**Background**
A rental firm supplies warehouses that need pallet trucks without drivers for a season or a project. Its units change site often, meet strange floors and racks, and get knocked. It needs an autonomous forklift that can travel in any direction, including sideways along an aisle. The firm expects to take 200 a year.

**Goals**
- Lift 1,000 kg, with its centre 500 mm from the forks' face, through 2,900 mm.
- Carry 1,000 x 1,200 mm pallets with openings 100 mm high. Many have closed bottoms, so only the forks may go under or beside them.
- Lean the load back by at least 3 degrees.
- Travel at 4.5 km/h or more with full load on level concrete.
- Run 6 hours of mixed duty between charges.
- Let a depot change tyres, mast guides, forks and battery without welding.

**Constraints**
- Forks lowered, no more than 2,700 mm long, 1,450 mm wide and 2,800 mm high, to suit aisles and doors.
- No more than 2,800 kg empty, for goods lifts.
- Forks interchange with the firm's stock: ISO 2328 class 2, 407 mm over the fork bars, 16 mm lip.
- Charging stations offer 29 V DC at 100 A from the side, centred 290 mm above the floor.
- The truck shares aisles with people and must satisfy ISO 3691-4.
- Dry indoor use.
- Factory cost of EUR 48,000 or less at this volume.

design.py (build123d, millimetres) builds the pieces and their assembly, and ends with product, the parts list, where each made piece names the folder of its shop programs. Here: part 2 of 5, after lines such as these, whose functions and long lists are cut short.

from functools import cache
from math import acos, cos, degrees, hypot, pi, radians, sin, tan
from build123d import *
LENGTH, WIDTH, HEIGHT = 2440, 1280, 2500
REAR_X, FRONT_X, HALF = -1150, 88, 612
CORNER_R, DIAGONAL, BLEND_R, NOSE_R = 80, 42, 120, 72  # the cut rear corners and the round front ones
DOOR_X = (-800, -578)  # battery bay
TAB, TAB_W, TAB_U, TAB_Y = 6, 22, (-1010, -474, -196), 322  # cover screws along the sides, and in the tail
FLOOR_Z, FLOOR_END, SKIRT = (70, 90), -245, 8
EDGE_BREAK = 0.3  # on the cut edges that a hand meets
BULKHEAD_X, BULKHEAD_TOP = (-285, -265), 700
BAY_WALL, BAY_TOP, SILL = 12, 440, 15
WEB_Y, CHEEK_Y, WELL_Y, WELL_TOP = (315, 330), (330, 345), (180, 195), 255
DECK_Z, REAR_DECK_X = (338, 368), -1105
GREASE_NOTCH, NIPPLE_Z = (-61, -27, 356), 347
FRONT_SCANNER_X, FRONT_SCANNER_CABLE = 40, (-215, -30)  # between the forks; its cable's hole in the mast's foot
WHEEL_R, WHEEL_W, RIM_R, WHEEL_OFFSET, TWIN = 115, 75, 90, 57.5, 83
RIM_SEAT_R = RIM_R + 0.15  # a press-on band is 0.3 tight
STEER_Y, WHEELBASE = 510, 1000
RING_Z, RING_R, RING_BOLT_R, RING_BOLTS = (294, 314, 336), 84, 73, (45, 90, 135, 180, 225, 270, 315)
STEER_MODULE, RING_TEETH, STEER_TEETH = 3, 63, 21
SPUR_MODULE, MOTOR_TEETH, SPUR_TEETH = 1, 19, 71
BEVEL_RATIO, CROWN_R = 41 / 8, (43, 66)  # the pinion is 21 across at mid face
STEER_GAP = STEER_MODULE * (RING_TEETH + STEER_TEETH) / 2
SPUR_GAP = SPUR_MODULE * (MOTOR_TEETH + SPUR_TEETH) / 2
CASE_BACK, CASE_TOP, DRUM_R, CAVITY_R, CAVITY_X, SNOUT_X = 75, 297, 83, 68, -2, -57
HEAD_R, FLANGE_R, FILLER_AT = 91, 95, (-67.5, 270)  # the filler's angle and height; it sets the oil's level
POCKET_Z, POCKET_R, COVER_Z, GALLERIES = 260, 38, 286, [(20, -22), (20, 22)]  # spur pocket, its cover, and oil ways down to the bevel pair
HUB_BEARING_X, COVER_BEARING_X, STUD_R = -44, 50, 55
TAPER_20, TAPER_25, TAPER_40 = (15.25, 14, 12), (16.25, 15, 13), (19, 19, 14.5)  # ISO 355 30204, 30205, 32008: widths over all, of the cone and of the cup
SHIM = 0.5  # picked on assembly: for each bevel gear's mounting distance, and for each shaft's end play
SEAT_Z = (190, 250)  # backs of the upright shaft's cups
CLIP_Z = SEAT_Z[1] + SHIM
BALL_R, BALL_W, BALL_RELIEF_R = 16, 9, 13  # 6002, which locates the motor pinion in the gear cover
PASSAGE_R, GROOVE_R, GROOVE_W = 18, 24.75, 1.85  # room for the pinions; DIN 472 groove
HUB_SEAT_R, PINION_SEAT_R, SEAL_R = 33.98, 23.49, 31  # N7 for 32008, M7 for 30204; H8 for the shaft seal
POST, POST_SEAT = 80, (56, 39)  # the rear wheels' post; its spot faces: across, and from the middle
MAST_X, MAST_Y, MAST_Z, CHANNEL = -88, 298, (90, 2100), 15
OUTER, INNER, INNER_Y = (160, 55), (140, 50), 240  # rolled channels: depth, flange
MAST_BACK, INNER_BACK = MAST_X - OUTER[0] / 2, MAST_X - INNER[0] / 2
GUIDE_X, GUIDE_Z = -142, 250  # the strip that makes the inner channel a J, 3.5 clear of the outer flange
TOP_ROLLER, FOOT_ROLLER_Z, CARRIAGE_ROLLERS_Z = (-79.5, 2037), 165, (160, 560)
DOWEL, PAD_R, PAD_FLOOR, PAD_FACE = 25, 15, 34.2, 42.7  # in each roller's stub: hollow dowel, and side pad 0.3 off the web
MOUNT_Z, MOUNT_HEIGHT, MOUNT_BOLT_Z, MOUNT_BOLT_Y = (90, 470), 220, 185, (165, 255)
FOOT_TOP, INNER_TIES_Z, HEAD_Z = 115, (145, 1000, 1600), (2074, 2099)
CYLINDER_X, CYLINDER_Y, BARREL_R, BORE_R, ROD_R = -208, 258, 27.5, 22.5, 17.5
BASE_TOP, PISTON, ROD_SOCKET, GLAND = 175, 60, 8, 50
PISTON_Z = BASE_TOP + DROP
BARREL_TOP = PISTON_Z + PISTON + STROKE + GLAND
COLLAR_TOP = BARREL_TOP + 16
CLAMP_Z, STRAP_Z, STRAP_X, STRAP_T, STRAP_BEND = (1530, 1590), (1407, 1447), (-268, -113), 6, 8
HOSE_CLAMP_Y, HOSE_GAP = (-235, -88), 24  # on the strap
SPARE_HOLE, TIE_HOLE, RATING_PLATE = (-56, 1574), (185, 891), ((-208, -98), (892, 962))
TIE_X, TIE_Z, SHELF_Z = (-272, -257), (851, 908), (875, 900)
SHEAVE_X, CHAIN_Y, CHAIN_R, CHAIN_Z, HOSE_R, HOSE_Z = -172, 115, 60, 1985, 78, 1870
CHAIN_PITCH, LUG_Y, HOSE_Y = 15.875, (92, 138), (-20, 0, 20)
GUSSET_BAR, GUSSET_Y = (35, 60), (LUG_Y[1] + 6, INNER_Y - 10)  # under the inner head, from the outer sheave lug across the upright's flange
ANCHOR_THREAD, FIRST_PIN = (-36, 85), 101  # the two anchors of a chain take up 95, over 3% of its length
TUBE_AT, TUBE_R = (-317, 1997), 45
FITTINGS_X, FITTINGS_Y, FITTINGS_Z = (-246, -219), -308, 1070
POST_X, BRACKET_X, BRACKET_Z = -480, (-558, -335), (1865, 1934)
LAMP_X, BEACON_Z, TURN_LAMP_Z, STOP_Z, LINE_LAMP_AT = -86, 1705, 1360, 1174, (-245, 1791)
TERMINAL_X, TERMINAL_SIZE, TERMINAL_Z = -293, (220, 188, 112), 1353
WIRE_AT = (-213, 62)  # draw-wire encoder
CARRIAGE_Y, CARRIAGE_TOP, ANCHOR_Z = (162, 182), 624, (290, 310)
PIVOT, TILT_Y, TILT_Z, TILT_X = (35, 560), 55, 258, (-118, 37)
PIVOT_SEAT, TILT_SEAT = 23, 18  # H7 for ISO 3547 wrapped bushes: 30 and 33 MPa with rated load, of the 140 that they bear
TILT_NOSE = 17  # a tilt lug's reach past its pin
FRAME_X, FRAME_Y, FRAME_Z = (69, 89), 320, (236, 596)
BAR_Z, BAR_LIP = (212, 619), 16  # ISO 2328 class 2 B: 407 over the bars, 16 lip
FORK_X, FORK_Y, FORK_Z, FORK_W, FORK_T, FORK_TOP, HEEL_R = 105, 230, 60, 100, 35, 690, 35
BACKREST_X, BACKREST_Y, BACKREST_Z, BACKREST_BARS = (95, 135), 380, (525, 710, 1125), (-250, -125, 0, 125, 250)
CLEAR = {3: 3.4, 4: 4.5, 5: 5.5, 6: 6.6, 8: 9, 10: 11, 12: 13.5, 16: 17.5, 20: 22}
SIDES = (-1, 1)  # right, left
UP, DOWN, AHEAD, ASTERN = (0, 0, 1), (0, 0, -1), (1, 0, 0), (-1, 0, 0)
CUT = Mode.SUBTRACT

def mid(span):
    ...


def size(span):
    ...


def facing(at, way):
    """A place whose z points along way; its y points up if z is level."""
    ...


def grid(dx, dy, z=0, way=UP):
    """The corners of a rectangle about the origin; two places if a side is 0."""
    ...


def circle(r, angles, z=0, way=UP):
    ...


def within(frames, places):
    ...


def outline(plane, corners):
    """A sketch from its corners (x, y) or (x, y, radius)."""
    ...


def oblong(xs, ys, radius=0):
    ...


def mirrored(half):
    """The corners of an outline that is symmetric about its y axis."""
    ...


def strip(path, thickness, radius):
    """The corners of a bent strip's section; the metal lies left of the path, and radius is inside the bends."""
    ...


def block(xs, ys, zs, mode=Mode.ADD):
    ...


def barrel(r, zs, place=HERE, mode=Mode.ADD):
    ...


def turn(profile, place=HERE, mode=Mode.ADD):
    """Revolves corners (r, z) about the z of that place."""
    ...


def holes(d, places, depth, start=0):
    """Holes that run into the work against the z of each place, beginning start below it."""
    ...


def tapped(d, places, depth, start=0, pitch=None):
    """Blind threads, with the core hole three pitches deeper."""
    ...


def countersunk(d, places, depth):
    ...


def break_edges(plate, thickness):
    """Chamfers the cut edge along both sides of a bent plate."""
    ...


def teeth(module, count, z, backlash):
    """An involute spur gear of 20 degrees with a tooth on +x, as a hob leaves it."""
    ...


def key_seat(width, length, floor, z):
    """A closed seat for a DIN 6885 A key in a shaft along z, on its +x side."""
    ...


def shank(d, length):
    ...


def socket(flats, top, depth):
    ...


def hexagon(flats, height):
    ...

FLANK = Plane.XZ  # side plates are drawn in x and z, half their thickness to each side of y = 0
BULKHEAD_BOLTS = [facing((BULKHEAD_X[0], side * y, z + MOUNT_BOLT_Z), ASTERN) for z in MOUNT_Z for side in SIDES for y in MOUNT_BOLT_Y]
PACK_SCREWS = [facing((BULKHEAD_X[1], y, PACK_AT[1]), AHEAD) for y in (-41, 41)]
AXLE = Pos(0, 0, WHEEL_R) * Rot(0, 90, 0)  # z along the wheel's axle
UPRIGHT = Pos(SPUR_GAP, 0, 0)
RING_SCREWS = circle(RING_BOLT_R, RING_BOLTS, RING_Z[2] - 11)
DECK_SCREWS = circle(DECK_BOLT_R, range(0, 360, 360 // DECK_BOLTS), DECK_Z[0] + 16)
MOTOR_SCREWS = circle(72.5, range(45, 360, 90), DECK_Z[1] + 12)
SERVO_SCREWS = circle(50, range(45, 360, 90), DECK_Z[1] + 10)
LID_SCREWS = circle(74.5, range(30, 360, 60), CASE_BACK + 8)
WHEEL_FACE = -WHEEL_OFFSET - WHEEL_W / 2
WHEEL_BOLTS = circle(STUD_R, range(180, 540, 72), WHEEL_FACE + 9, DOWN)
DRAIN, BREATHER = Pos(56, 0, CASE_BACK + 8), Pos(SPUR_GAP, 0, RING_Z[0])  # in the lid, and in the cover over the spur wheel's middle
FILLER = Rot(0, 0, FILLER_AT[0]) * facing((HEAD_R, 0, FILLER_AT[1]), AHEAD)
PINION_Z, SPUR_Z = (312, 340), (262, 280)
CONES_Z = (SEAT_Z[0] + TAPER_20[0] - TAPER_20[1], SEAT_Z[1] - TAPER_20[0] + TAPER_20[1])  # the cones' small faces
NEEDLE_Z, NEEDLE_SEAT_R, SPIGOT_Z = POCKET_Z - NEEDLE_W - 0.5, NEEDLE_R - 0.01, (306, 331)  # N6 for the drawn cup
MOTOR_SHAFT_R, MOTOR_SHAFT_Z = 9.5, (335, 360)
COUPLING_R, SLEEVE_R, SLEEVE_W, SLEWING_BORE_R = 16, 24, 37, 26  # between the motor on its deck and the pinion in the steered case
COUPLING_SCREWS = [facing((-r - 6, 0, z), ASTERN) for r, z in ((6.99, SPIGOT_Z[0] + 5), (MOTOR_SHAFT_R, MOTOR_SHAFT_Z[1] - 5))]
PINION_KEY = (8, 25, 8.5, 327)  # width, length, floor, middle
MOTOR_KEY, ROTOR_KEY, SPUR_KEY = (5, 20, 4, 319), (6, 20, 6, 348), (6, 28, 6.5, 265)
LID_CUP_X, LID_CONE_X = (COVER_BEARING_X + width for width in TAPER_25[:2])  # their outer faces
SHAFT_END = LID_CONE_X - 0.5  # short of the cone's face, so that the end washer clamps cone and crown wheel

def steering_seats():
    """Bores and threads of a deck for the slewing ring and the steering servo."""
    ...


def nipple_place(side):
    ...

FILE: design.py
def front_deck(side):
    y0, y1, x1 = side * (CHEEK_Y[0] - STEER_Y), side * (HALF - SKIRT - STEER_Y), FRONT_X - SKIRT
    with BuildPart() as deck:
        extrude(outline(Plane.XY.offset(DECK_Z[0]), [(BULKHEAD_X[0], y0), (x1, y0), (x1, y1, NOSE_R - SKIRT), (BULKHEAD_X[0], y1)]), size(DECK_Z))
        steering_seats()
        tapped(8, MOTOR_SCREWS, 16, 12)
        tapped(6, [nipple_place(side)], 11)
        holes(3, [facing((mid(GREASE_NOTCH), y1 - side * 10, DECK_Z[0]), DOWN)], NIPPLE_Z - DECK_Z[0])  # takes the grease down to the steering teeth
        with Locations((TAB_U[2], y1, mid(DECK_Z))):
            Box(44, 6, size(DECK_Z), mode=CUT)
    return deck.part


def make_right_deck():
    return front_deck(-1)


def make_left_deck():
    return front_deck(1)


def make_rear_deck():
    with BuildPart() as deck:
        extrude(outline(Plane.XY.offset(DECK_Z[0]), oblong((BAY_WALL - WHEELBASE - DOOR_X[0], -WHEELBASE - REAR_DECK_X), (-WELL_Y[1], WELL_Y[1]))), size(DECK_Z))
        steering_seats()
    return deck.part


def make_grease_nipple():
    with BuildPart() as nipple:
        hexagon(7, 3)
        turn([*shank(6, 5.5), (3, 0), (2, 3), (2, 6), (3.25, 7.5), (3.25, 8.5), (2, 10), (0, 10)])
    return nipple.part


def make_pinion_guard():  # keeps fingers out of the steering gears' nip
    half, back, front, floor, top = 42, -STEER_GAP - 42, -93, PINION_Z[0] - 14, DECK_Z[0]
    with BuildPart() as guard:
        extrude(outline(Plane.YZ.offset(back + 4.5), strip([(-half, top), (-half, floor), (half, floor), (half, top)], 2, 2)), front - back - 4.5)
        extrude(outline(FLANK, strip([(back, top), (back, floor), (back + 20, floor)], 2, 2)), half - 4.5, both=True)
        barrel(99, (floor, top), mode=CUT)
    return guard.part


def make_slewing_gear():
    with BuildPart() as outer:
        extrude(teeth(STEER_MODULE, RING_TEETH, RING_Z[1], 0.1), size(RING_Z[1:]))
        barrel(RING_R, RING_Z[:2])
        barrel(62, (RING_Z[0], RING_Z[2]), mode=CUT)
        holes(CLEAR[10], RING_SCREWS, 40)
        holes(17, RING_SCREWS, 11, -11)
    return outer.part


def make_slewing_hub():
    with BuildPart() as inner:
        turn([(SLEWING_BORE_R, CASE_TOP), (61.95, CASE_TOP), (61.95, DECK_Z[0]), (29.98, DECK_Z[0]), (29.98, DECK_Z[0] + 5), (29, DECK_Z[0] + 6), (SLEWING_BORE_R, DECK_Z[0] + 6)])
        holes(8, DECK_SCREWS, 24, 16)
    return inner.part


def make_steering_servo():
    top = DECK_Z[1]
    with BuildPart() as case:
        extrude(outline(Plane.XY.offset(top), oblong((-45, 45), (-45, 45), 8)), 10)
        turn([(0, top - 5), (39, top - 5), (39.98, top - 4), (39.98, top + 2), (38, top + 10), (38, top + 88), (0, top + 88)])
        extrude(outline(Plane.XY.offset(top + 88), oblong((-30, 30), (-30, 30), 8)), 140)
        barrel(26, (top + 228, top + 250))
        block((-46, -30), (-11, 11), (top + 183, top + 218))
        barrel(16.05, (top - 5, top + 60), mode=CUT)
        holes(CLEAR[6], SERVO_SCREWS, 10)
    return case.part


def make_servo_shaft():
    with BuildPart() as shaft:
        turn([(0, PINION_Z[0] + 1), (12, PINION_Z[0] + 1), (12.49, PINION_Z[0] + 1.5), (12.49, PINION_Z[1]), (16, PINION_Z[1]), (16, DECK_Z[1] + 59.95), (0, DECK_Z[1] + 59.95)])
        extrude(key_seat(*PINION_KEY), 8, mode=CUT)
        holes(10, [facing((0, 0, PINION_Z[0]), DOWN)], 24)
    return shaft.part


def hub_keyway(width, to, zs):
    block((0, to), (-width / 2, width / 2), zs, CUT)


def make_steering_pinion():
    z0, z1 = PINION_Z
    with BuildPart() as pinion:
        extrude(teeth(STEER_MODULE, STEER_TEETH, z0, 0.15), z1 - z0)
        turn([(0, z0), (13, z0), (12.5, z0 + 0.5), (12.5, z1 - 0.5), (13, z1), (0, z1)], mode=CUT)
        hub_keyway(8, 15.8, PINION_Z)
    return pinion.part


END_WASHER = [(0, 0), (17, 0), (17, 8.5), (16.5, 9), (0, 9)]


def make_end_washer():
    with BuildPart() as washer:
        turn(END_WASHER)
        countersunk(10, [Pos(0, 0, 9)], 9)
    return washer.part


def make_traction_motor():
    top = DECK_Z[1]
    with BuildPart() as stator:
        extrude(outline(Plane.XY.offset(top), oblong((-65, 65), (-65, 65), 16)), 12)
        turn([(0, top - 4), (54, top - 4), (54.97, top - 3), (54.97, top), (62, top), (62, top + 132, 6), (45, top + 132), (45, top + 180, 6), (0, top + 180)])
        block((55, 92), (-32, 32), (top + 55, top + 118))
        barrel(38.5, (top + 25, top + 115), mode=CUT)
        barrel(11.05, (top - 4, top + 160), mode=CUT)
        holes(CLEAR[8], MOTOR_SCREWS, 12)
    return stator.part


def make_traction_rotor():
    top, (z0, z1) = DECK_Z[1], MOTOR_SHAFT_Z
    with BuildPart() as rotor:
        turn([(0, z0), (MOTOR_SHAFT_R - 0.5, z0), (MOTOR_SHAFT_R, z0 + 0.5), (MOTOR_SHAFT_R, z1), (11, z1), (11, top + 25.05), (38, top + 25.05), (38, top + 114.95), (11, top + 114.95), (11, top + 155), (0, top + 155)])
        extrude(key_seat(*ROTOR_KEY), 6, mode=CUT)
    return rotor.part


def coupling_hub(bore_r, outer, inner, key, keyway, screw):
    way = 1 if inner > outer else -1
    with BuildPart() as hub:
        turn([(bore_r + 0.5, outer), (COUPLING_R, outer), (COUPLING_R, inner - 14 * way), (SLEEVE_R - 4.05, inner - 14 * way), (SLEEVE_R - 4.05, inner - 5 * way), (COUPLING_R, inner - 4 * way), (COUPLING_R, inner),
              (bore_r, inner), (bore_r, outer + 0.5 * way)])
        hub_keyway(key[0], keyway, (outer, inner))
        holes(5, [screw], 12, -4)
    return hub.part


def make_pinion_coupling_hub():
    return coupling_hub(7, *SPIGOT_Z, MOTOR_KEY, 9.3, COUPLING_SCREWS[0])


def make_motor_coupling_hub():
    return coupling_hub(MOTOR_SHAFT_R + 0.01, *MOTOR_SHAFT_Z[::-1], ROTOR_KEY, 12.3, COUPLING_SCREWS[1])


def make_coupling_sleeve():  # floats on both hubs' teeth, and so takes 0.3 of offset without loading the bearings
    middle = mid((SPIGOT_Z[1], MOTOR_SHAFT_Z[0]))
    z0, z1 = middle - SLEEVE_W / 2, middle + SLEEVE_W / 2
    with BuildPart() as sleeve:
        turn([(SLEEVE_R - 3, z0), (SLEEVE_R, z0), (SLEEVE_R, z1), (SLEEVE_R - 3, z1), (SLEEVE_R - 4, z1 - 1), (SLEEVE_R - 4, middle + 1), (14, middle + 1), (14, SPIGOT_Z[1]), (SLEEVE_R - 4, SPIGOT_Z[1]), (SLEEVE_R - 4, z0 + 1)])
    return sleeve.part


JOURNAL_R, RACE_R, SPIGOT_R, MOTOR_TIP_R = 7.505, 7.497, 6.99, SPUR_MODULE * (MOTOR_TEETH / 2 + 1)  # k5 for 6002; h5, hard and ground, for the needles
PINION_FOOT = NEEDLE_Z + 0.5
MOTOR_PINION = [(0, PINION_FOOT), (6.7, PINION_FOOT), (RACE_R, PINION_FOOT + 0.8), (RACE_R, POCKET_Z), (MOTOR_TIP_R, POCKET_Z), (MOTOR_TIP_R, COVER_Z), (JOURNAL_R, COVER_Z),
                (JOURNAL_R, SPIGOT_Z[0] - 1.5), (SPIGOT_R, SPIGOT_Z[0] - 0.5), (SPIGOT_R, SPIGOT_Z[1] - 1), (6, SPIGOT_Z[1]), (0, SPIGOT_Z[1])]


def make_motor_pinion():
    with BuildPart() as pinion:
        extrude(teeth(SPUR_MODULE, MOTOR_TEETH, POCKET_Z, 0.06), COVER_Z - POCKET_Z)
        turn([*MOTOR_PINION[:4], *MOTOR_PINION[6:]])
        extrude(key_seat(*MOTOR_KEY), 5, mode=CUT)
    return pinion.part


SPUR_HUB_R, SPUR_FOOT = 17, CONES_Z[1] + 2  # the hub stands on a support washer, clear of the bearing's cage


def make_spur_wheel():
    z0, z1 = SPUR_FOOT, SPUR_Z[1]
    with BuildPart() as wheel:
        extrude(teeth(SPUR_MODULE, SPUR_TEETH, SPUR_Z[0], 0.06), size(SPUR_Z))
        barrel(SPUR_HUB_R, (z0, SPUR_Z[0]))
        turn([(0, z0), (10.5, z0), (10, z0 + 0.5), (10, z1), (0, z1)], mode=CUT)
        hub_keyway(SPUR_KEY[0], 12.8, (z0, z1))
    return wheel.part


def make_bevel_pinion():
    (r0, z0), (r1, z1), top = *((r / BEVEL_RATIO, WHEEL_R + r) for r in CROWN_R), SPUR_Z[1]
    with BuildPart() as shaft:
        turn([(0, z0), (r0, z0), (r1, z1), (13, z1 + 2), (13, CONES_Z[0]), (10.008, CONES_Z[0]), (10.008, CONES_Z[1] - 0.5), (9.99, CONES_Z[1]), (9.99, top),
              (9.5, top), (9.5, top + 1.3), (9.99, top + 1.3), (9.99, top + 3.5), (9.5, top + 4), (0, top + 4)])
        extrude(key_seat(*SPUR_KEY), 6, mode=CUT)
    return shaft.part


def make_crown_wheel():
    x0, x1 = JOURNAL_END, COVER_BEARING_X
    toe, heel = ((r, SPUR_GAP - r / BEVEL_RATIO - 0.4) for r in CROWN_R)
    with BuildPart() as wheel:
        turn([(20.4, x0), (25, x0), (25, 14, 3), (heel[0], 14), heel, toe, (toe[0] - 2, 28), (24, 28), (24, x1), (17.5, x1), (17.5, x0 + 7.5)])  # its bore is relieved over the shaft's blend
        hub_keyway(10, 20.8, (x0, x1))
    return wheel.part


BEARING_SPACER = oblong((10.1, 13.5), (SEAT_Z[0] + TAPER_20[0], SEAT_Z[1] - TAPER_20[0]))


def make_bearing_spacer():
    with BuildPart() as spacer:
        turn(BEARING_SPACER)
    return spacer.part


JOURNAL_END, SHAFT_BLEND = HUB_BEARING_X + TAPER_40[0] + SHIM, (4.5, 8)  # the journal runs out in a cone of that length and a fillet of that radius, where the shaft is bent most
WHEEL_SHAFT = [(0, WHEEL_FACE + 9), (21.5, WHEEL_FACE + 9), (22.48, WHEEL_FACE + 10), (22.48, WHEEL_FACE + 21), (68, WHEEL_FACE + 21), (68, WHEEL_FACE + 35), (24, WHEEL_FACE + 35),
               (24, HUB_BEARING_X - 1), (23, HUB_BEARING_X), (20.01, HUB_BEARING_X), (20.01, JOURNAL_END), (17.49, JOURNAL_END + SHAFT_BLEND[0], SHAFT_BLEND[1]),
               (17.49, COVER_BEARING_X - 1.5), (16.5, COVER_BEARING_X - 0.5), (12.51, COVER_BEARING_X - 0.5), (12.51, SHAFT_END - 1), (11.5, SHAFT_END), (0, SHAFT_END)]
SHAFT_KEY = (10, 50, 12.5, 21)  # width, length, floor, middle


def make_wheel_shaft():
    with BuildPart() as shaft:
        turn(WHEEL_SHAFT)
        extrude(key_seat(*SHAFT_KEY), 10, mode=CUT)
        holes(12, WHEEL_BOLTS, 14, 12)
        tapped(10, [Pos(0, 0, SHAFT_END)], 21)
    return shaft.part


def case_body(stock=0):
    """The gear case's outside as cast: head, neck and drum; the parting is y = 0. stock lies on the top and the back."""
    top, back = CASE_TOP + stock, CASE_BACK + stock
    with BuildPart() as case:
        turn([(0, 231), (82, 243, 6), (84, 251, 3), (HEAD_R, 254, 4), (HEAD_R, 277, 3), (FLANGE_R, 281, 3), (FLANGE_R, top), (0, top)])
        turn([(0, SNOUT_X - 6), (46, SNOUT_X + 2, 4), (48, -17, 6), (DRUM_R, -10, 8), (DRUM_R, back), (0, back)], AXLE)
        extrude(outline(Plane.XY.offset(WHEEL_R + 25), [(-10, 0), (-7, -62, 22), (71, -62, 25), (74, 0), (71, 62, 25), (-7, 62, 22)]), 105)
    return case.part


def make_gear_case():
    with BuildPart() as case:
        add(case_body())
        turn([(0, SNOUT_X - 10), (SEAL_R, SNOUT_X - 10), (SEAL_R, HUB_BEARING_X), (HUB_SEAT_R, HUB_BEARING_X), (HUB_SEAT_R, CAVITY_X - 1), (HUB_SEAT_R + 1, CAVITY_X), (CAVITY_R, CAVITY_X), (CAVITY_R, CASE_BACK - 1), (CAVITY_R + 1, CASE_BACK), (0, CASE_BACK)], AXLE, CUT)
        turn([(0, WHEEL_R + 45), (PASSAGE_R, WHEEL_R + 45), (PASSAGE_R, SEAT_Z[0] - SHIM), (PINION_SEAT_R, SEAT_Z[0] - SHIM), (PINION_SEAT_R, CLIP_Z), (GROOVE_R, CLIP_Z), (GROOVE_R, CLIP_Z + GROOVE_W),
              (PINION_SEAT_R, CLIP_Z + GROOVE_W), (PINION_SEAT_R, POCKET_Z), (POCKET_R, POCKET_Z), (POCKET_R, CASE_TOP), (0, CASE_TOP)], UPRIGHT, CUT)
        turn([(0, NEEDLE_Z), (NEEDLE_SEAT_R, NEEDLE_Z), (NEEDLE_SEAT_R, POCKET_Z - 0.5), (NEEDLE_SEAT_R + 0.5, POCKET_Z), (PASSAGE_R, POCKET_Z), (PASSAGE_R, COVER_Z),
              (RING_R + 0.03, COVER_Z), (RING_R + 0.03, CASE_TOP - 0.8), (RING_R + 0.83, CASE_TOP), (0, CASE_TOP)], mode=CUT)
        holes(8, [Pos(x, y, POCKET_Z) for x, y in GALLERIES], POCKET_Z - WHEEL_R - CROWN_R[0])
        holes(10, [FILLER], 16)
        holes(8.5, [FILLER], HEAD_R - 12)
        tapped(10, RING_SCREWS, 20, RING_SCREWS[0].position.Z - COVER_Z)
        tapped(6, within([AXLE], LID_SCREWS), 15, 8)
    return case.part


GEAR_COVER = [(BALL_R + 0.49, COVER_Z), (RING_R - 1, COVER_Z), (RING_R - 0.03, COVER_Z + 1), (RING_R - 0.03, COVER_Z + 2), (RING_R - 2.5, COVER_Z + 2), (RING_R - 2.5, COVER_Z + 6), (RING_R - 0.03, COVER_Z + 6),
              (RING_R - 0.03, RING_Z[0]), (22, RING_Z[0]), (22, SPIGOT_Z[0] - 2), (BALL_RELIEF_R + 0.5, SPIGOT_Z[0] - 2), (BALL_RELIEF_R, SPIGOT_Z[0] - 2.5), (BALL_RELIEF_R, COVER_Z + BALL_W),
              (BALL_R - 0.01, COVER_Z + BALL_W), (BALL_R - 0.01, COVER_Z + 0.5)]


def make_gear_cover():  # shuts the oil room under the slewing bearing; flange sealant goes round its screw holes
    with BuildPart() as cover:
        turn(GEAR_COVER)
        holes(CLEAR[10], RING_SCREWS, RING_Z[2] - COVER_Z)
        holes(6, [BREATHER], RING_Z[0] - COVER_Z)
    return cover.part


CASE_LID = [(0, CASE_BACK + 1), (21, CASE_BACK + 1), (21, LID_CUP_X + SHIM), (25.98, LID_CUP_X + SHIM), (25.98, 53), (27, 52), (33, 52), (33, CASE_BACK - 10), (CAVITY_R - 1.5, CASE_BACK - 10),
            (CAVITY_R - 0.03, CASE_BACK - 8), (CAVITY_R - 0.03, CASE_BACK - 6.5), (CAVITY_R - 2.5, CASE_BACK - 6.5), (CAVITY_R - 2.5, CASE_BACK - 2.5), (CAVITY_R - 0.03, CASE_BACK - 2.5),
            (CAVITY_R - 0.03, CASE_BACK), (DRUM_R, CASE_BACK), (DRUM_R, CASE_BACK + 7.5), (DRUM_R - 0.5, CASE_BACK + 8), (0, CASE_BACK + 8)]


def make_case_lid():
    with BuildPart() as lid:
        turn(CASE_LID)
        countersunk(6, LID_SCREWS, 8)
        holes(10, [DRAIN], 18)
    return lid.part


def make_breather():
    with BuildPart() as plug:
        turn([*shank(6, 6), (3, 0), (0, 0)])
        extrude(socket(3, 0, 3), 3, mode=CUT)
        barrel(1, (-6, 0), mode=CUT)
    return plug.part


def make_oil_plug():
    with BuildPart() as plug:
        turn([*shank(10, 12), (5, 0), (0, 0)])
        extrude(socket(5, 0, 5), 5, mode=CUT)
    return plug.part


DRIVE_HUB = [(22.5, WHEEL_FACE + 9), (76, WHEEL_FACE + 9), (80, WHEEL_FACE), (RIM_R - 1, WHEEL_FACE), (RIM_SEAT_R, WHEEL_FACE + 2), (RIM_SEAT_R, WHEEL_FACE + WHEEL_W - 2),
             (RIM_R - 1, WHEEL_FACE + WHEEL_W), (80, WHEEL_FACE + WHEEL_W), (76, WHEEL_FACE + 21), (23.5, WHEEL_FACE + 21), (22.5, WHEEL_FACE + 20)]


def make_drive_hub():
    with BuildPart() as hub:
        turn(DRIVE_HUB)
        holes(CLEAR[12], WHEEL_BOLTS, 12)
    return hub.part


def make_tyre():
    half, bore = WHEEL_W / 2, RIM_SEAT_R - 0.045  # the band's bore is 180 as sold; it is drawn stretched on its hub, in one with the tread
    with BuildPart() as tyre:
        turn([(bore, -half), (WHEEL_R, 1 - half, 4), (WHEEL_R, half - 1, 4), (bore, half)])
    return tyre.part


HALF_HUB = [(31, 14), (35.99, 14), (35.99, 30), (37, 31), (76, 31), (80, WHEEL_W / 2), (RIM_R - 1, WHEEL_W / 2), (RIM_SEAT_R, WHEEL_W / 2 - 2)]
REAR_HUB = [*HALF_HUB, *((r, -z) for r, z in HALF_HUB[::-1])]


def make_rear_hub():
    with BuildPart() as hub:
        turn(REAR_HUB)
    return hub.part


CARRIER = [(0, 272), (FLANGE_R - 1, 272), (FLANGE_R, 273), (FLANGE_R, CASE_TOP), (RING_R + 0.53, CASE_TOP), (RING_R + 0.03, CASE_TOP - 0.5), (RING_R + 0.03, RING_Z[0]), (0, RING_Z[0])]


def make_wheel_carrier():
    with BuildPart() as flange:
        turn(CARRIER)
        holes(10, RING_SCREWS, 22, 31)
    return flange.part


def make_wheel_post():
    with BuildPart() as post:
        block((-POST / 2, POST / 2), (-POST / 2, POST / 2), (WHEEL_R - 45, CARRIER[0][1]))
        chamfer(post.edges().group_by(Axis.Z)[0], EDGE_BREAK)
        across, seat = POST_SEAT
        turn(both_ends([(17.5, seat - 1), (18.5, seat), (across / 2, seat), (across / 2, POST / 2), (0, POST / 2)]), AXLE, CUT)
    return post.part


def pin_profile(r, length, groove_r, groove):
    """One end of a pin along z, with a circlip's groove whose inner face is at length."""
    return [(r, length), (groove_r, length), (groove_r, length + groove), (r, length + groove), (r, length + groove + 3), (r - 1, length + groove + 4), (0, length + groove + 4)]


def both_ends(end):
    return [*((r, -z) for r, z in end[::-1]), *end]


TWIN_FACE = 31  # the outer face of a twin wheel's bearing, from the wheel's middle
AXLE_END = TWIN + TWIN_FACE - 1  # short of that face, so that washer and screw draw each wheel's bearings up to collar or post
AXLE_TIP = [(17.49, AXLE_END - 1), (16.5, AXLE_END), (0, AXLE_END)]
REAR_AXLE = [*((r, -z) for r, z in AXLE_TIP[::-1]), (17.49, -POST_SEAT[1]), (17.52, 2 - POST_SEAT[1]), (17.52, POST_SEAT[1]), (22.5, POST_SEAT[1]), (22.5, TWIN - TWIN_FACE), (17.49, TWIN - TWIN_FACE), *AXLE_TIP]


def make_rear_axle():  # pressed into the post up to its collar
    with BuildPart() as axle:
        turn(REAR_AXLE)
        tapped(10, [Pos(0, 0, AXLE_END), facing((0, 0, -AXLE_END), DOWN)], 20)
    return axle.part


AXLE_WASHER = [(0, 0), (22.5, 0), (22.5, 8.5), (22, 9), (0, 9)]


def make_axle_washer():
    with BuildPart() as washer:
        turn(AXLE_WASHER)
        countersunk(10, [Pos(0, 0, 9)], 9)
    return washer.part


HUB_SPACER, AXLE_SPACER = (oblong((17.6, 22.5), span) for span in ((-HALF_HUB[0][1], HALF_HUB[0][1]), (POST_SEAT[1] - TWIN, -TWIN_FACE)))


def make_hub_spacer():
    with BuildPart() as spacer:
        turn(HUB_SPACER)
    return spacer.part


def make_axle_spacer():
    with BuildPart() as spacer:
        turn(AXLE_SPACER)
    return spacer.part


# ================================================================ outer mast
def on_side(x, z, side, y=MAST_Y):
    """A place on the mast's flank: y up, z out."""
    return facing((x, side * y, z), (0, side, 0))


def either(y):
    return [Pos(0, side * y, 0) for side in SIDES]


PLATE_Y_MID = MAST_Y + CHANNEL / 2  # the plates welded on the uprights' webs
MOUNT_X = (BULKHEAD_X[1], BULKHEAD_X[1] + 20)
CYLINDERS = [Pos(CYLINDER_X, side * CYLINDER_Y, 0) * Rot(0, 0, 90 * side) for side in SIDES]  # x outboard
CLAMP_SCREWS = [facing((MAST_Y - CYLINDER_Y + 12, 0, mid(CLAMP_Z) + dz), AHEAD) for dz in (-14, 14)]
CLAMP_GAP, CLAMP_EAR, CLAMP_BORE_R = 1, (22, 38.5), BARREL_R + 0.05  # between the halves; their ears' thickness and reach; over the barrel's paint
CAP_SCREWS = [facing((-CLAMP_EAR[0], side * 32.5, mid(CLAMP_Z) + dz), ASTERN) for side in SIDES for dz in (-16, 16)]  # inboard
GLAND_SCREWS = circle(31.5, range(30, 360, 60), COLLAR_TOP + 12)
PORT, PORT_PITCH, SPOT_FACE = facing((-BARREL_R, 0, 148), ASTERN), 1.5, (20, 2)  # ISO 9974 M12 x 1.5
LAMP_BRACKETS = [on_side(LAMP_X, BEACON_Z, -1), *(on_side(LAMP_X, TURN_LAMP_Z, side) for side in SIDES)]
LAMP_SCREWS, LAMP_STUD = [Pos(0, y, 4) for y in (26, 50)], facing((0, 0, 55), (0, -1, 0))
STOPS = [on_side(LAMP_X, STOP_Z, side) for side in SIDES]
STOP_SCREWS, STOP_HEIGHT = grid(35, 117, 2), 50
LINE_LAMPS = [on_side(*LINE_LAMP_AT, side, MAST_Y + CHANNEL) for side in SIDES]
LINE_BRACKET_SCREWS = within([Pos(0, 46, 0)], grid(120, 44, 4))
LINE_LAMP_SCREWS = [facing((x, 4, 32), (0, 1, 0)) for x in (-35, 35)]
TERMINAL = facing((TERMINAL_X, 0, TERMINAL_Z), ASTERN)
TERMINAL_SCREWS = within([Pos(0, mid(STRAP_Z) - TERMINAL_Z - 2, 0)], grid(140, 20, 2))
FACE_SCREWS = grid(TERMINAL_SIZE[0] - 24, TERMINAL_SIZE[1] - 30, TERMINAL_SIZE[2] + 3)
PAD_SCREWS = within([facing((BRACKET_X[1], 0, mid(BRACKET_Z) - 2), ASTERN)], grid(70, 32, 10))
POST_FOOT = Pos(POST_X, 0, BRACKET_Z[1] + 8)
POST_SCREWS, POST_TOP = grid(76, 76, 6), HEIGHT - 178
LASER_SCREWS = grid(90, 90, POST_TOP, DOWN)
ARM = Pos(BRACKET_X[0] - 6, 0, BRACKET_Z[1])
ARM_T, ARM_SCREWS = 6, [facing((30, y, 8), UP) for y in (-11, 11)]
SPOT = ARM * Rot(0, -25, 0) * facing((0, 0, -128), ASTERN)
ENCODER = Pos(*WIRE_AT, FOOT_TOP)
ENCODER_SCREWS = grid(0, 96, 5)
FOOT_CABLE_HOLE = Pos(*FRONT_SCANNER_CABLE, FOOT_TOP)
HOSE_CLAMPS = [facing((STRAP_X[0] + STRAP_T, y, mid(STRAP_Z)), AHEAD) for y in HOSE_CLAMP_Y]
STUBS = {"outer": [facing((TOP_ROLLER[0], side * (MAST_Y - CHANNEL), TOP_ROLLER[1]), (0, -side, 0)) for side in SIDES],
         "inner": [on_side(MAST_X, FOOT_ROLLER_Z, side, INNER_Y) for side in SIDES],
         "carriage": [on_side(MAST_X, z, side, CARRIAGE_Y[1]) for side in SIDES for z in CARRIAGE_ROLLERS_Z]}


def behind(places, depth):
    """The places on the far side of a wall that thick."""
    return [place * Pos(0, 0, -depth) * Rot(180, 0, 0) for place in places]


def stub_seats(backs, depth):
    """Reamed for the stubs' dowels, and countersunk from behind for their screws."""
    countersunk(16, backs, depth)
    holes(DOWEL, backs, depth)


def channel(section, y, side):
    """A rolled channel's section, its web's back at y and its flanges inboard."""
    depth, flange = section
    half = [(depth / 2, 0), (depth / 2, flange), (depth / 2 - CHANNEL, flange), (depth / 2 - CHANNEL, CHANNEL)]
    return outline(Plane.XY.offset(MAST_Z[0]), [(MAST_X + x, side * (y - d)) for x, d in mirrored(half)])


def outer_upright(side):
    brackets = [frame for frame in LAMP_BRACKETS if frame.position.Y * side > 0]
    with BuildPart() as upright:
        extrude(channel(OUTER, MAST_Y, side), size(MAST_Z))
        chamfer(upright.edges().filter_by(Plane.XY), EDGE_BREAK)
        stub_seats(behind([STUBS["outer"][side > 0]], CHANNEL), CHANNEL)
        holes(9, [on_side(*SPARE_HOLE, side)], CHANNEL)
        holes(6, within(brackets, LAMP_SCREWS), CHANNEL, 4)
        holes(5, within([STOPS[side > 0]], STOP_SCREWS), CHANNEL, 2)
    return upright.part


def make_right_upright():
    return outer_upright(-1)


def make_left_upright():
    return outer_upright(1)


def make_mount_cheek():
    top = MOUNT_Z[1] + MOUNT_HEIGHT
    with BuildPart() as cheek:
        extrude(outline(FLANK, [(MOUNT_X[0], MAST_Z[0]), (MAST_X, MAST_Z[0] + 10, 20), (MAST_X, top, 20), (MOUNT_X[0], top)]), CHANNEL / 2, both=True)
        extrude(outline(FLANK, oblong((MOUNT_X[1] + 15, MAST_BACK + 35), (220, 560), 30)), CHANNEL, both=True, mode=CUT)
    return cheek.part


def make_mount_tie():
    with BuildPart() as tie:
        block(MOUNT_X, (-MAST_Y, MAST_Y), (0, MOUNT_HEIGHT))
        holes(16, [Pos(0, 0, -MOUNT_Z[0]) * place for place in BULKHEAD_BOLTS[:4]], size(MOUNT_X), size(BULKHEAD_X))
        holes(25, [Pos(size(MOUNT_X), 0, -MOUNT_Z[1]) * place for place in PACK_SCREWS], size(MOUNT_X))  # the power pack's screws come out through these
    return tie.part


def make_mast_foot():
    with BuildPart() as foot:
        block((MOUNT_X[1], MAST_BACK), (-MAST_Y, MAST_Y), (MAST_Z[0], FOOT_TOP))
        chamfer(foot.edges().filter_by(Axis.Y), EDGE_BREAK)
        countersunk(10, within(CYLINDERS, [facing((0, 0, MAST_Z[0]), DOWN)]), FOOT_TOP - MAST_Z[0])
        tapped(5, within([ENCODER], ENCODER_SCREWS), 12, 5)
        holes(12, [FOOT_CABLE_HOLE], FOOT_TOP - MAST_Z[0])
    return foot.part


def make_tie_cheek():
    x, (z0, z1) = TIE_X[0], TIE_Z
    with BuildPart() as cheek:
        extrude(outline(FLANK, [(x, z0), (-217, z0, 10), (-172, 880, 20), (-47, 880, 26), (-47, 935, 26), (-98, 958, 10), (-40, 1062, 30), (-98, 1096, 34), (-135, 1050, 40), (x, z1)]), CHANNEL / 2, both=True)
    return cheek.part


def make_rating_plate():
    with BuildPart() as plate:
        extrude(outline(FLANK, oblong(*RATING_PLATE, 5)), 1)
    return plate.part


def make_tie_bar():
    with BuildPart() as bar:
        block(TIE_X, (-MAST_Y, MAST_Y), TIE_Z)
        chamfer(bar.edges().filter_by(Axis.Y), EDGE_BREAK)
        holes(9, [facing((TIE_X[0], *TIE_HOLE), ASTERN)], size(TIE_X))
    return bar.part


def make_anchor_shelf():
    with BuildPart() as shelf:
        block((TIE_X[1], -198), (-215, 215), SHELF_Z)
        holes(CLEAR[16], [Pos(SHEAVE_X - CHAIN_R, side * CHAIN_Y, SHELF_Z[1]) for side in SIDES], size(SHELF_Z))
        holes(15, [Pos(*WIRE_AT, SHELF_Z[1])], size(SHELF_Z))  # passes the draw wire with its end stud
    return shelf.part


def make_anchor_rib():
    with BuildPart() as stiffener:
        block((-198, -198 + CHANNEL), (-215, 215), (SHELF_Z[0], 945))
    return stiffener.part


def make_head_plate():
    with BuildPart() as plate:
        extrude(outline(FLANK, [(-380, 2061, 30), (-126, 2061, 24), (-124, 2008, 10), (-26, 1970, 10), (-26, 1890, 20), (-97, 1800, 20), (-320, 1800, 8), (-331, 1861, 40), (-380, 1933, 30)]), CHANNEL / 2, both=True)
        holes(6, within([Pos(0, -PLATE_Y_MID, 0) * LINE_LAMPS[1]], LINE_BRACKET_SCREWS), CHANNEL, 4)
    return plate.part


def make_head_tube():
    with BuildPart() as tube:
        turn(oblong((TUBE_R - 5, TUBE_R), (-MAST_Y, MAST_Y)))
        holes(4, [facing((TUBE_R, 0, 200), AHEAD)], 8)  # vents the tube while it is welded
    return tube.part


def make_tube_cap():
    with BuildPart() as cap:
        barrel(TUBE_R + 2, (0, 8))
    return cap.part


def make_bracket_pad():
    with BuildPart() as pad:
        block((BRACKET_X[1], BRACKET_X[1] + 20), (-65, 65), (BRACKET_Z[0] - 3, TUBE_AT[1] - TUBE_R))
        holes(8, PAD_SCREWS, 20, 10)
    return pad.part


def make_clamp_bracket():
    with BuildPart() as bracket:
        extrude(outline(FLANK, oblong((CYLINDER_X - 14, MAST_X), CLAMP_Z, 6)), 6, both=True)
        holes(CLEAR[8], within([Pos(0, -MAST_Y - 6, 0) * CYLINDERS[1]], CLAMP_SCREWS), 12)
    return bracket.part


def make_terminal_strap():
    (x0, x1), y = STRAP_X, MAST_Y + STRAP_T
    with BuildPart() as strap:
        extrude(outline(Plane.XY.offset(STRAP_Z[0]), strip([(x1, y), (x0, y), (x0, -y), (x1, -y)], STRAP_T, STRAP_BEND)), size(STRAP_Z))
        break_edges(strap, STRAP_T)
        holes(6, within([TERMINAL], TERMINAL_SCREWS), STRAP_T, x0 - TERMINAL_X + 2)
        holes(CLEAR[6], HOSE_CLAMPS, STRAP_T)
    return strap.part


def make_hose_clamp():
    with BuildPart() as clamp:
        extrude(outline(Plane.XY, oblong((-12, 12), (-23, 23), 4)), 24)
        holes(11, [facing((12, side * HOSE_GAP / 2, 12), AHEAD) for side in SIDES], 24)
        holes(6, [facing((0, 0, 0), DOWN)], 18)
    return clamp.part

def make_fitting_plate():
    with BuildPart() as plate:
        corners = [(-262, FITTINGS_Y - 18, 10), (-205, FITTINGS_Y - 18, 10), (-133, -MAST_Y - 20, 6), (-133, -MAST_Y), (-200, -MAST_Y), (-210, FITTINGS_Y + 17), (-262, FITTINGS_Y + 17, 10)]
        extrude(outline(Plane.XY.offset(FITTINGS_Z), corners), 6)
        holes(CLEAR[16], [Pos(x, FITTINGS_Y, FITTINGS_Z + 6) for x in FITTINGS_X], 6)
    return plate.part


def make_bulkhead_fitting():
    with BuildPart() as fitting:
        hexagon(20, 10)
        turn([(2.5, -70), (7.5, -70), (7.5, -38), (6, -38), (6, -34), (8, -34), (8, 14), (9.5, 14), (9.5, 26), (6, 28), (6, 32), (8.5, 32), (8.5, 70), (2.5, 70)])
        barrel(2.5, (-70, 70), mode=CUT)
    return fitting.part


def make_fitting_nut():
    with BuildPart() as part:
        hexagon(20, 8)
        barrel(8, (0, 8), mode=CUT)
    return part.part


# ================================================================ lift cylinders, single-acting, 45 bore
CYLINDER_BASE = [(0, FOOT_TOP), (BARREL_R - 1, FOOT_TOP), (BARREL_R, FOOT_TOP + 1), (BARREL_R, BASE_TOP - 14), (BORE_R + 1, BASE_TOP - 10), (BORE_R - 0.1, BASE_TOP - 10),
                 (BORE_R - 0.1, BASE_TOP - 1), (BORE_R - 1, BASE_TOP), (0, BASE_TOP)]  # bevelled for the barrel's weld
BARREL_MOUTH = [(BORE_R, BARREL_TOP - 1.8), (BORE_R + 0.48, BARREL_TOP)]  # with the collar's cone, a 15 degree lead-in for the seal
COLLAR = [(BORE_R + 0.45, BARREL_TOP), (BARREL_R + 0.1, BARREL_TOP), (BARREL_R + 0.1, BARREL_TOP - 25), (33, BARREL_TOP - 25), (37.5, BARREL_TOP - 20), (37.5, COLLAR_TOP), (BORE_R + 1.8, COLLAR_TOP), (BORE_R + 1.8, BARREL_TOP + 5)]
CYLINDER_GLAND = [(ROD_R + 0.04, BARREL_TOP - GLAND), (BORE_R - 1, BARREL_TOP - GLAND), (BORE_R - 0.1, BARREL_TOP - GLAND + 1), (BORE_R - 0.1, COLLAR_TOP), (37.5, COLLAR_TOP), (37.5, COLLAR_TOP + 11), (36.5, COLLAR_TOP + 12),
                  (22.5, COLLAR_TOP + 12), (22.5, COLLAR_TOP + 5), (ROD_R + 0.04, COLLAR_TOP + 5)]
LAND_R, CUP_Z, BAND_Z, ROD_END = BORE_R - 0.2, (20, 28), (34, 44), PISTON - ROD_SOCKET  # from the piston's foot: grooves for a 45 x 35 x 7.3 U-cup (ISO 5597) and the guide ring
LIFT_PISTON = [(r, PISTON_Z + z) for r, z in (
    (CLEAR[12] / 2, 16), (10, 16), (10, 0), (BORE_R - 2, 0), (LAND_R, 3), (LAND_R, CUP_Z[0]), (ROD_R, CUP_Z[0]), (ROD_R, CUP_Z[1]), (LAND_R, CUP_Z[1]),
    (LAND_R, BAND_Z[0]), (BORE_R - 1.5, BAND_Z[0]), (BORE_R - 1.5, BAND_Z[1]), (LAND_R, BAND_Z[1]), (LAND_R, PISTON), (ROD_R + 0.52, PISTON), (ROD_R + 0.02, PISTON - 0.5),
    (ROD_R + 0.02, ROD_END), (10, ROD_END), (10, ROD_END - 1.9), (CLEAR[12] / 2, ROD_END - 1.9))]  # its socket centres it on the rod; an O-ring there shuts the screw's hole


def make_cylinder_barrel():
    with BuildPart() as tube:
        turn([(BORE_R, BASE_TOP - 10), (BARREL_R, BASE_TOP - 10), (BARREL_R, BARREL_TOP), *BARREL_MOUTH[::-1]])
    return tube.part


def make_cylinder_base():
    with BuildPart() as base:
        turn(CYLINDER_BASE)
        tapped(10, [facing((0, 0, FOOT_TOP), DOWN)], 13)
        holes(SPOT_FACE[0], [PORT], SPOT_FACE[1])
        tapped(12, [PORT], 14, SPOT_FACE[1], PORT_PITCH)
        holes(6, [PORT], BARREL_R)
        holes(7, [Pos(0, 0, BASE_TOP)], BASE_TOP - PORT.position.Z + 5)
    return base.part


def make_burst_valve():
    with BuildPart() as valve:
        hexagon(17, 9)
        turn([(2.5, -14), (6, -14), (6, 9), (8, 11), (8, 38), (2.5, 38)])
        barrel(2.5, (-14, 38), mode=CUT)
    return valve.part


def make_cylinder_collar():
    with BuildPart() as collar:
        turn(COLLAR)
        tapped(5, GLAND_SCREWS, 11, 12)
        holes(3, [facing((-37.5, 0, BARREL_TOP + 10), ASTERN)], 15)  # vents the room over the piston, where the seal's lips don't reach
    return collar.part


def make_cylinder_gland():
    with BuildPart() as gland:
        turn(CYLINDER_GLAND)
        holes(CLEAR[5], GLAND_SCREWS, 12)
    return gland.part


def make_lift_piston():
    with BuildPart() as piston:
        turn(LIFT_PISTON)
    return piston.part


def make_piston_seal():  # its lips face the oil, and are drawn 0.3 into bore and groove
    with BuildPart() as cup:
        turn([(ROD_R - 0.3, -7.3), (ROD_R + 1.2, -7.3), (mid((ROD_R, BORE_R)), -3.5), (BORE_R - 1.2, -7.3), (BORE_R + 0.3, -7.3), (BORE_R - 0.1, -3), (BORE_R - 0.1, 0), (ROD_R + 0.1, 0), (ROD_R + 0.1, -3)])
    return cup.part


def make_guide_ring():
    with BuildPart() as band:
        turn(oblong((BORE_R - 1.5, BORE_R - 0.03), (0, 9.6)))
        block((0, BARREL_R), (-1, 1), (0, 9.6), CUT)
    return band.part


def make_piston_rod():
    z0, z1 = PISTON_Z + ROD_END, HEAD_Z[0]
    with BuildPart() as bar:
        barrel(ROD_R, (z0, z1))
        tapped(12, [facing((0, 0, z0), DOWN), Pos(0, 0, z1)], 24)
    return bar.part


def clamp_half(half):
    """One half of the split clamp, from the corners of its side toward +y."""
    extrude(outline(Plane.XY.offset(CLAMP_Z[0]), [*half, *((x, -y, *r) for x, y, *r in half[::-1])]), size(CLAMP_Z))
    barrel(CLAMP_BORE_R, CLAMP_Z, mode=CUT)


def make_cylinder_clamp():
    face, (ear, reach) = MAST_Y - CYLINDER_Y, CLAMP_EAR
    with BuildPart() as clamp:
        clamp_half([(CLAMP_GAP / 2, reach), (ear, reach, 3), (ear, 27, 9), (33, 20, 9), (face, 20)])
        holes(8, CLAMP_SCREWS, 16, 12)
        tapped(5, CAP_SCREWS, 15, ear + CLAMP_GAP / 2)
    return clamp.part


def make_clamp_cap():  # its four screws draw it onto the barrel
    ear, reach = CLAMP_EAR
    with BuildPart() as cap:
        clamp_half([(-CLAMP_GAP / 2, reach), (-ear, reach, 1), (-ear, 24, 9), (-33, 12, 25)])
        holes(CLEAR[5], CAP_SCREWS, ear)
    return cap.part


# ================================================================ inner mast
CHAIN_SHAFT, HOSE_SHAFT = (facing((SHEAVE_X, 0, z), (0, 1, 0)) for z in (CHAIN_Z, HOSE_Z))
SHEAVE_SHAFT = both_ends(pin_profile(12.48, LUG_Y[1] + 6.3, 11.95, 1.3))
DOWEL_R, DOWEL_SOCKET_R = DOWEL / 2 + 0.03, DOWEL / 2 + 0.05  # 0.06 tight in the reamed hole of upright or carriage, 0.04 free in the stub
ROLLER_STUB = [(0, 8), (DOWEL_SOCKET_R, 8), (DOWEL_SOCKET_R, 0.5), (DOWEL_SOCKET_R + 0.5, 0), (35, 0), (35, 8), (26, 8), (26, 10), (20, 10), (20, 35), (18.75, 35), (18.75, 36.85), (20, 36.85), (20, 39), (19, 40),
               (PAD_R, 40), (PAD_R, PAD_FLOOR), (0, PAD_FLOOR)]
STUB_DOWEL, PULL_THREAD = [(0, -6), (DOWEL_R, -6), (DOWEL_R, 7), (DOWEL / 2 - 0.5, 8), (0, 8)], (20, 1.5)
SIDE_PAD = [(0, PAD_FLOOR + SHIM), (PAD_R - 0.5, PAD_FLOOR + SHIM), (PAD_R + 0.04, PAD_FLOOR + SHIM + 1), (PAD_R + 0.04, PAD_FACE - 1), (PAD_R - 2, PAD_FACE), (0, PAD_FACE)]
HOSE_SHEAVE = [(12.6, -32), (HOSE_R + 8, -32), *((r, y + d) for y in HOSE_Y for r, d in ((HOSE_R + 8, -7.5), (HOSE_R - 7, -7.5), (HOSE_R - 7, 7.5), (HOSE_R + 8, 7.5))), (HOSE_R + 8, 32), (12.6, 32)]


def make_inner_upright():
    with BuildPart() as upright:
        extrude(channel(INNER, INNER_Y, 1), HEAD_Z[1] - MAST_Z[0])
        chamfer(upright.edges().filter_by(Plane.XY), EDGE_BREAK)
        stub_seats(behind(STUBS["inner"][1:], CHANNEL), CHANNEL)
    return upright.part


def make_guide_strip():
    with BuildPart() as bar:
        block((GUIDE_X - CHANNEL / 2, GUIDE_X + CHANNEL / 2), (-17.5, 17.5), (GUIDE_Z, HEAD_Z[1]))
    return bar.part


def make_inner_tie():
    with BuildPart() as tie:
        block((INNER_BACK - 20, INNER_BACK), (-226, 226), (0, 100))
    return tie.part


def make_inner_head():
    half = [(290, -245, 15), (290, MAST_BACK - 4), (INNER_Y - 2, MAST_BACK - 4), (INNER_Y - 2, INNER_BACK), (CARRIAGE_Y[1] + 4, INNER_BACK), (CARRIAGE_Y[1] + 4, -120)]
    with BuildPart() as head:
        extrude(outline(Plane.XY.offset(HEAD_Z[0]), [(x, y, *r) for y, x, *r in mirrored(half)]), size(HEAD_Z))
        countersunk(12, within(CYLINDERS, [Pos(0, 0, HEAD_Z[1])]), size(HEAD_Z))
        holes(6, [Pos(*WIRE_AT, HEAD_Z[1])], size(HEAD_Z))
    return head.part


def make_wire_eye():
    with BuildPart() as eye:
        turn([*shank(6, 14), (3, 0), (6, 0), (6, 4), (3, 7), (3, 20), (0, 20)])
    return eye.part


def make_sheave_lug():
    with BuildPart() as lug:
        extrude(outline(FLANK, [(SHEAVE_X - 34, HEAD_Z[0]), (SHEAVE_X - 34, HOSE_Z - 34, 33), (SHEAVE_X + 34, HOSE_Z - 34, 33), (SHEAVE_X + 34, HEAD_Z[0])]), 6, both=True)
        holes(25, [CHAIN_SHAFT, HOSE_SHAFT], 12, -6)
    return lug.part


def make_head_gusset():  # fillet-welded all round to head, lug and upright; the sheave shaft goes in under it
    thickness, depth = GUSSET_BAR
    with BuildPart() as gusset:
        block((INNER_BACK - thickness, INNER_BACK), (-size(GUSSET_Y) / 2, size(GUSSET_Y) / 2), (HEAD_Z[0] - depth, HEAD_Z[0]))
    return gusset.part


def make_sheave_shaft():
    with BuildPart() as shaft:
        turn(SHEAVE_SHAFT)
    return shaft.part


def make_chain_pulley():
    with BuildPart() as pulley:
        turn([(20.05, -15), (CHAIN_R + 2, -15), (CHAIN_R + 2, -12), (CHAIN_R - 7.5, -11), (CHAIN_R - 7.5, 11), (CHAIN_R + 2, 12), (CHAIN_R + 2, 15), (20.05, 15)])
    return pulley.part


def make_hose_sheave():
    with BuildPart() as sheave:
        turn(HOSE_SHEAVE)
    return sheave.part


def make_sheave_spacer():
    with BuildPart() as spacer:
        turn(oblong((13, 16), (32.5, LUG_Y[0] - 6.5)))
    return spacer.part


def make_roller_stub():  # its dowel bears the roller's 10.5 kN; the screw only holds its wide foot down
    with BuildPart() as stub:
        turn(ROLLER_STUB)
        holes(16, [Pos(0, 0, 40)], 40)
    return stub.part


def make_stub_dowel():  # the stub's screw passes through its M20 x 1.5 thread, by which a puller draws it out; the stub then slides out of the channel
    with BuildPart() as dowel:
        turn(STUB_DOWEL)
        holes(PULL_THREAD[0], [Pos(0, 0, 8)], 14)
    return dowel.part


def make_side_pad():  # slides on the channel's web and takes the side load; shims under it set the play
    with BuildPart() as pad:
        turn(SIDE_PAD)
    return pad.part


def mast_roller(diameter):
    with BuildPart() as roller:
        turn([(29.05, 10), (diameter / 2, 10, 2), (diameter / 2, 40, 3), (29.05, 40)])
    return roller.part


def leaf_chain(links):
    """An M16 anchor bolt, its nuts' face at z = 0, with so many links of leaf chain LH1034."""
    with BuildPart() as chain:
        barrel(8, ANCHOR_THREAD)
        block((-9, 9), (-12, 12), (ANCHOR_THREAD[1], FIRST_PIN + 8))
        with BuildSketch(FLANK):
            with Locations((0, FIRST_PIN + links * CHAIN_PITCH / 2)):
                SlotCenterToCenter(links * CHAIN_PITCH, 12, rotation=90)
        extrude(amount=7.5, both=True)
        with BuildSketch(FLANK):
            with Locations([(0, FIRST_PIN + (k + 0.5) * CHAIN_PITCH) for k in range(1, links, 2)]):
                SlotCenterToCenter(CHAIN_PITCH, 14.8, rotation=90)
        extrude(amount=10, both=True)
    return chain.part


FIXED_LINKS, CARRIAGE_LINKS = 58, 4  # the lengths that never reach a pulley; the run between them is among the cables


# ================================================================ carriage, fork frame and forks
PIVOTS = [facing((PIVOT[0], side * mid(CARRIAGE_Y), PIVOT[1]), (0, side, 0)) for side in SIDES]
TILT_PINS = [facing((x, side * TILT_Y, TILT_Z), (0, side, 0)) for x in TILT_X for side in SIDES]
TILTS = [Pos(TILT_X[0], side * TILT_Y, TILT_Z) for side in SIDES]
FORKS = either(FORK_Y)
BACKREST_BOLTS = [facing((FORK_X + 10, side * (BACKREST_Y - 45), z), AHEAD) for side in SIDES for z in (BAR_Z[1] - 68, BAR_Z[1] - 28)]
PALLET_SENSOR, TILT_SENSOR = (facing((FRAME_X[1], 0, z), AHEAD) for z in (350, 460))
SENSOR_SCREWS = grid(0, 84, 4)
LATCH_X = FORK_X - 9
HOOK, HOOK_THROAT = 42, BAR_LIP + 0.5


def headed_pin(r, grip, groove_r, groove):
    return [(0, -grip - 4), (r + 3, -grip - 4), (r + 3, -grip), (r, -grip), *pin_profile(r, grip + 0.3, groove_r, groove)]


PIVOT_PIN, TILT_PIN = headed_pin(9.98, 30.5, 9.5, 1.3), headed_pin(7.98, 20.5, 7.6, 1.1)


def make_left_carriage_side():
    x, z = PIVOT
    with BuildPart() as side:
        extrude(outline(FLANK, [(-145, 105, 15), (-35, 105, 20), (15, 205, 40), (15, z - 75, 30), (x + 28, z - 25, 25), (x + 28, z + 30, 25), (x - 15, CARRIAGE_TOP, 25), (-145, CARRIAGE_TOP)]), size(CARRIAGE_Y) / 2, both=True)
        chamfer(side.edges().filter_by(FLANK), EDGE_BREAK)
        holes(PIVOT_SEAT, [facing((x, 10, z), (0, 1, 0))], 20)
        stub_seats([facing((MAST_X, -10, z), (0, -1, 0)) for z in CARRIAGE_ROLLERS_Z], 20)
    return side.part


def make_right_carriage_side():
    with BuildPart() as side:
        add(make_left_carriage_side())
        mirror(about=Plane.XZ, mode=Mode.REPLACE)
    return side.part


def make_anchor_plate():
    with BuildPart() as plate:
        block((-145, 5), (-CARRIAGE_Y[0], CARRIAGE_Y[0]), ANCHOR_Z)
        holes(CLEAR[16], [Pos(SHEAVE_X + CHAIN_R, side * CHAIN_Y, ANCHOR_Z[1]) for side in SIDES], size(ANCHOR_Z))
        extrude(outline(Plane.XY.offset(ANCHOR_Z[0]), oblong((-90, -25), (-36, 36), 14)), size(ANCHOR_Z), mode=CUT)
    return plate.part


def make_carriage_tie():
    with BuildPart() as tie:
        block((-17, 3), (-CARRIAGE_Y[0], CARRIAGE_Y[0]), (420, 600))
    return tie.part


def lug_plate(r, base, bore, thickness):
    """An eye about the origin, its foot at x = base."""
    with BuildPart() as lug:
        with BuildSketch():
            Circle(r)
            Rectangle(base, 2 * r, align=(Align.MIN, Align.CENTER))
            Circle(bore / 2, mode=CUT)
        extrude(amount=thickness / 2, both=True)
    return lug.part


def make_pivot_lug():
    return lug_plate(28, FRAME_X[0] - PIVOT[0], 20, 20)


def make_tilt_lug():  # its flat nose stays clear of the tilt cylinder's barrel when the piston ends the stroke
    with BuildPart() as lug:
        add(lug_plate(20, ANCHOR_Z[0] - TILT_Z, TILT_SEAT, 10))
        split(bisect_by=Plane.YZ.offset(-TILT_NOSE))
    return lug.part


def make_pivot_pin():
    with BuildPart() as pin:
        turn(PIVOT_PIN)
    return pin.part


def make_tilt_pin():
    with BuildPart() as pin:
        turn(TILT_PIN)
    return pin.part
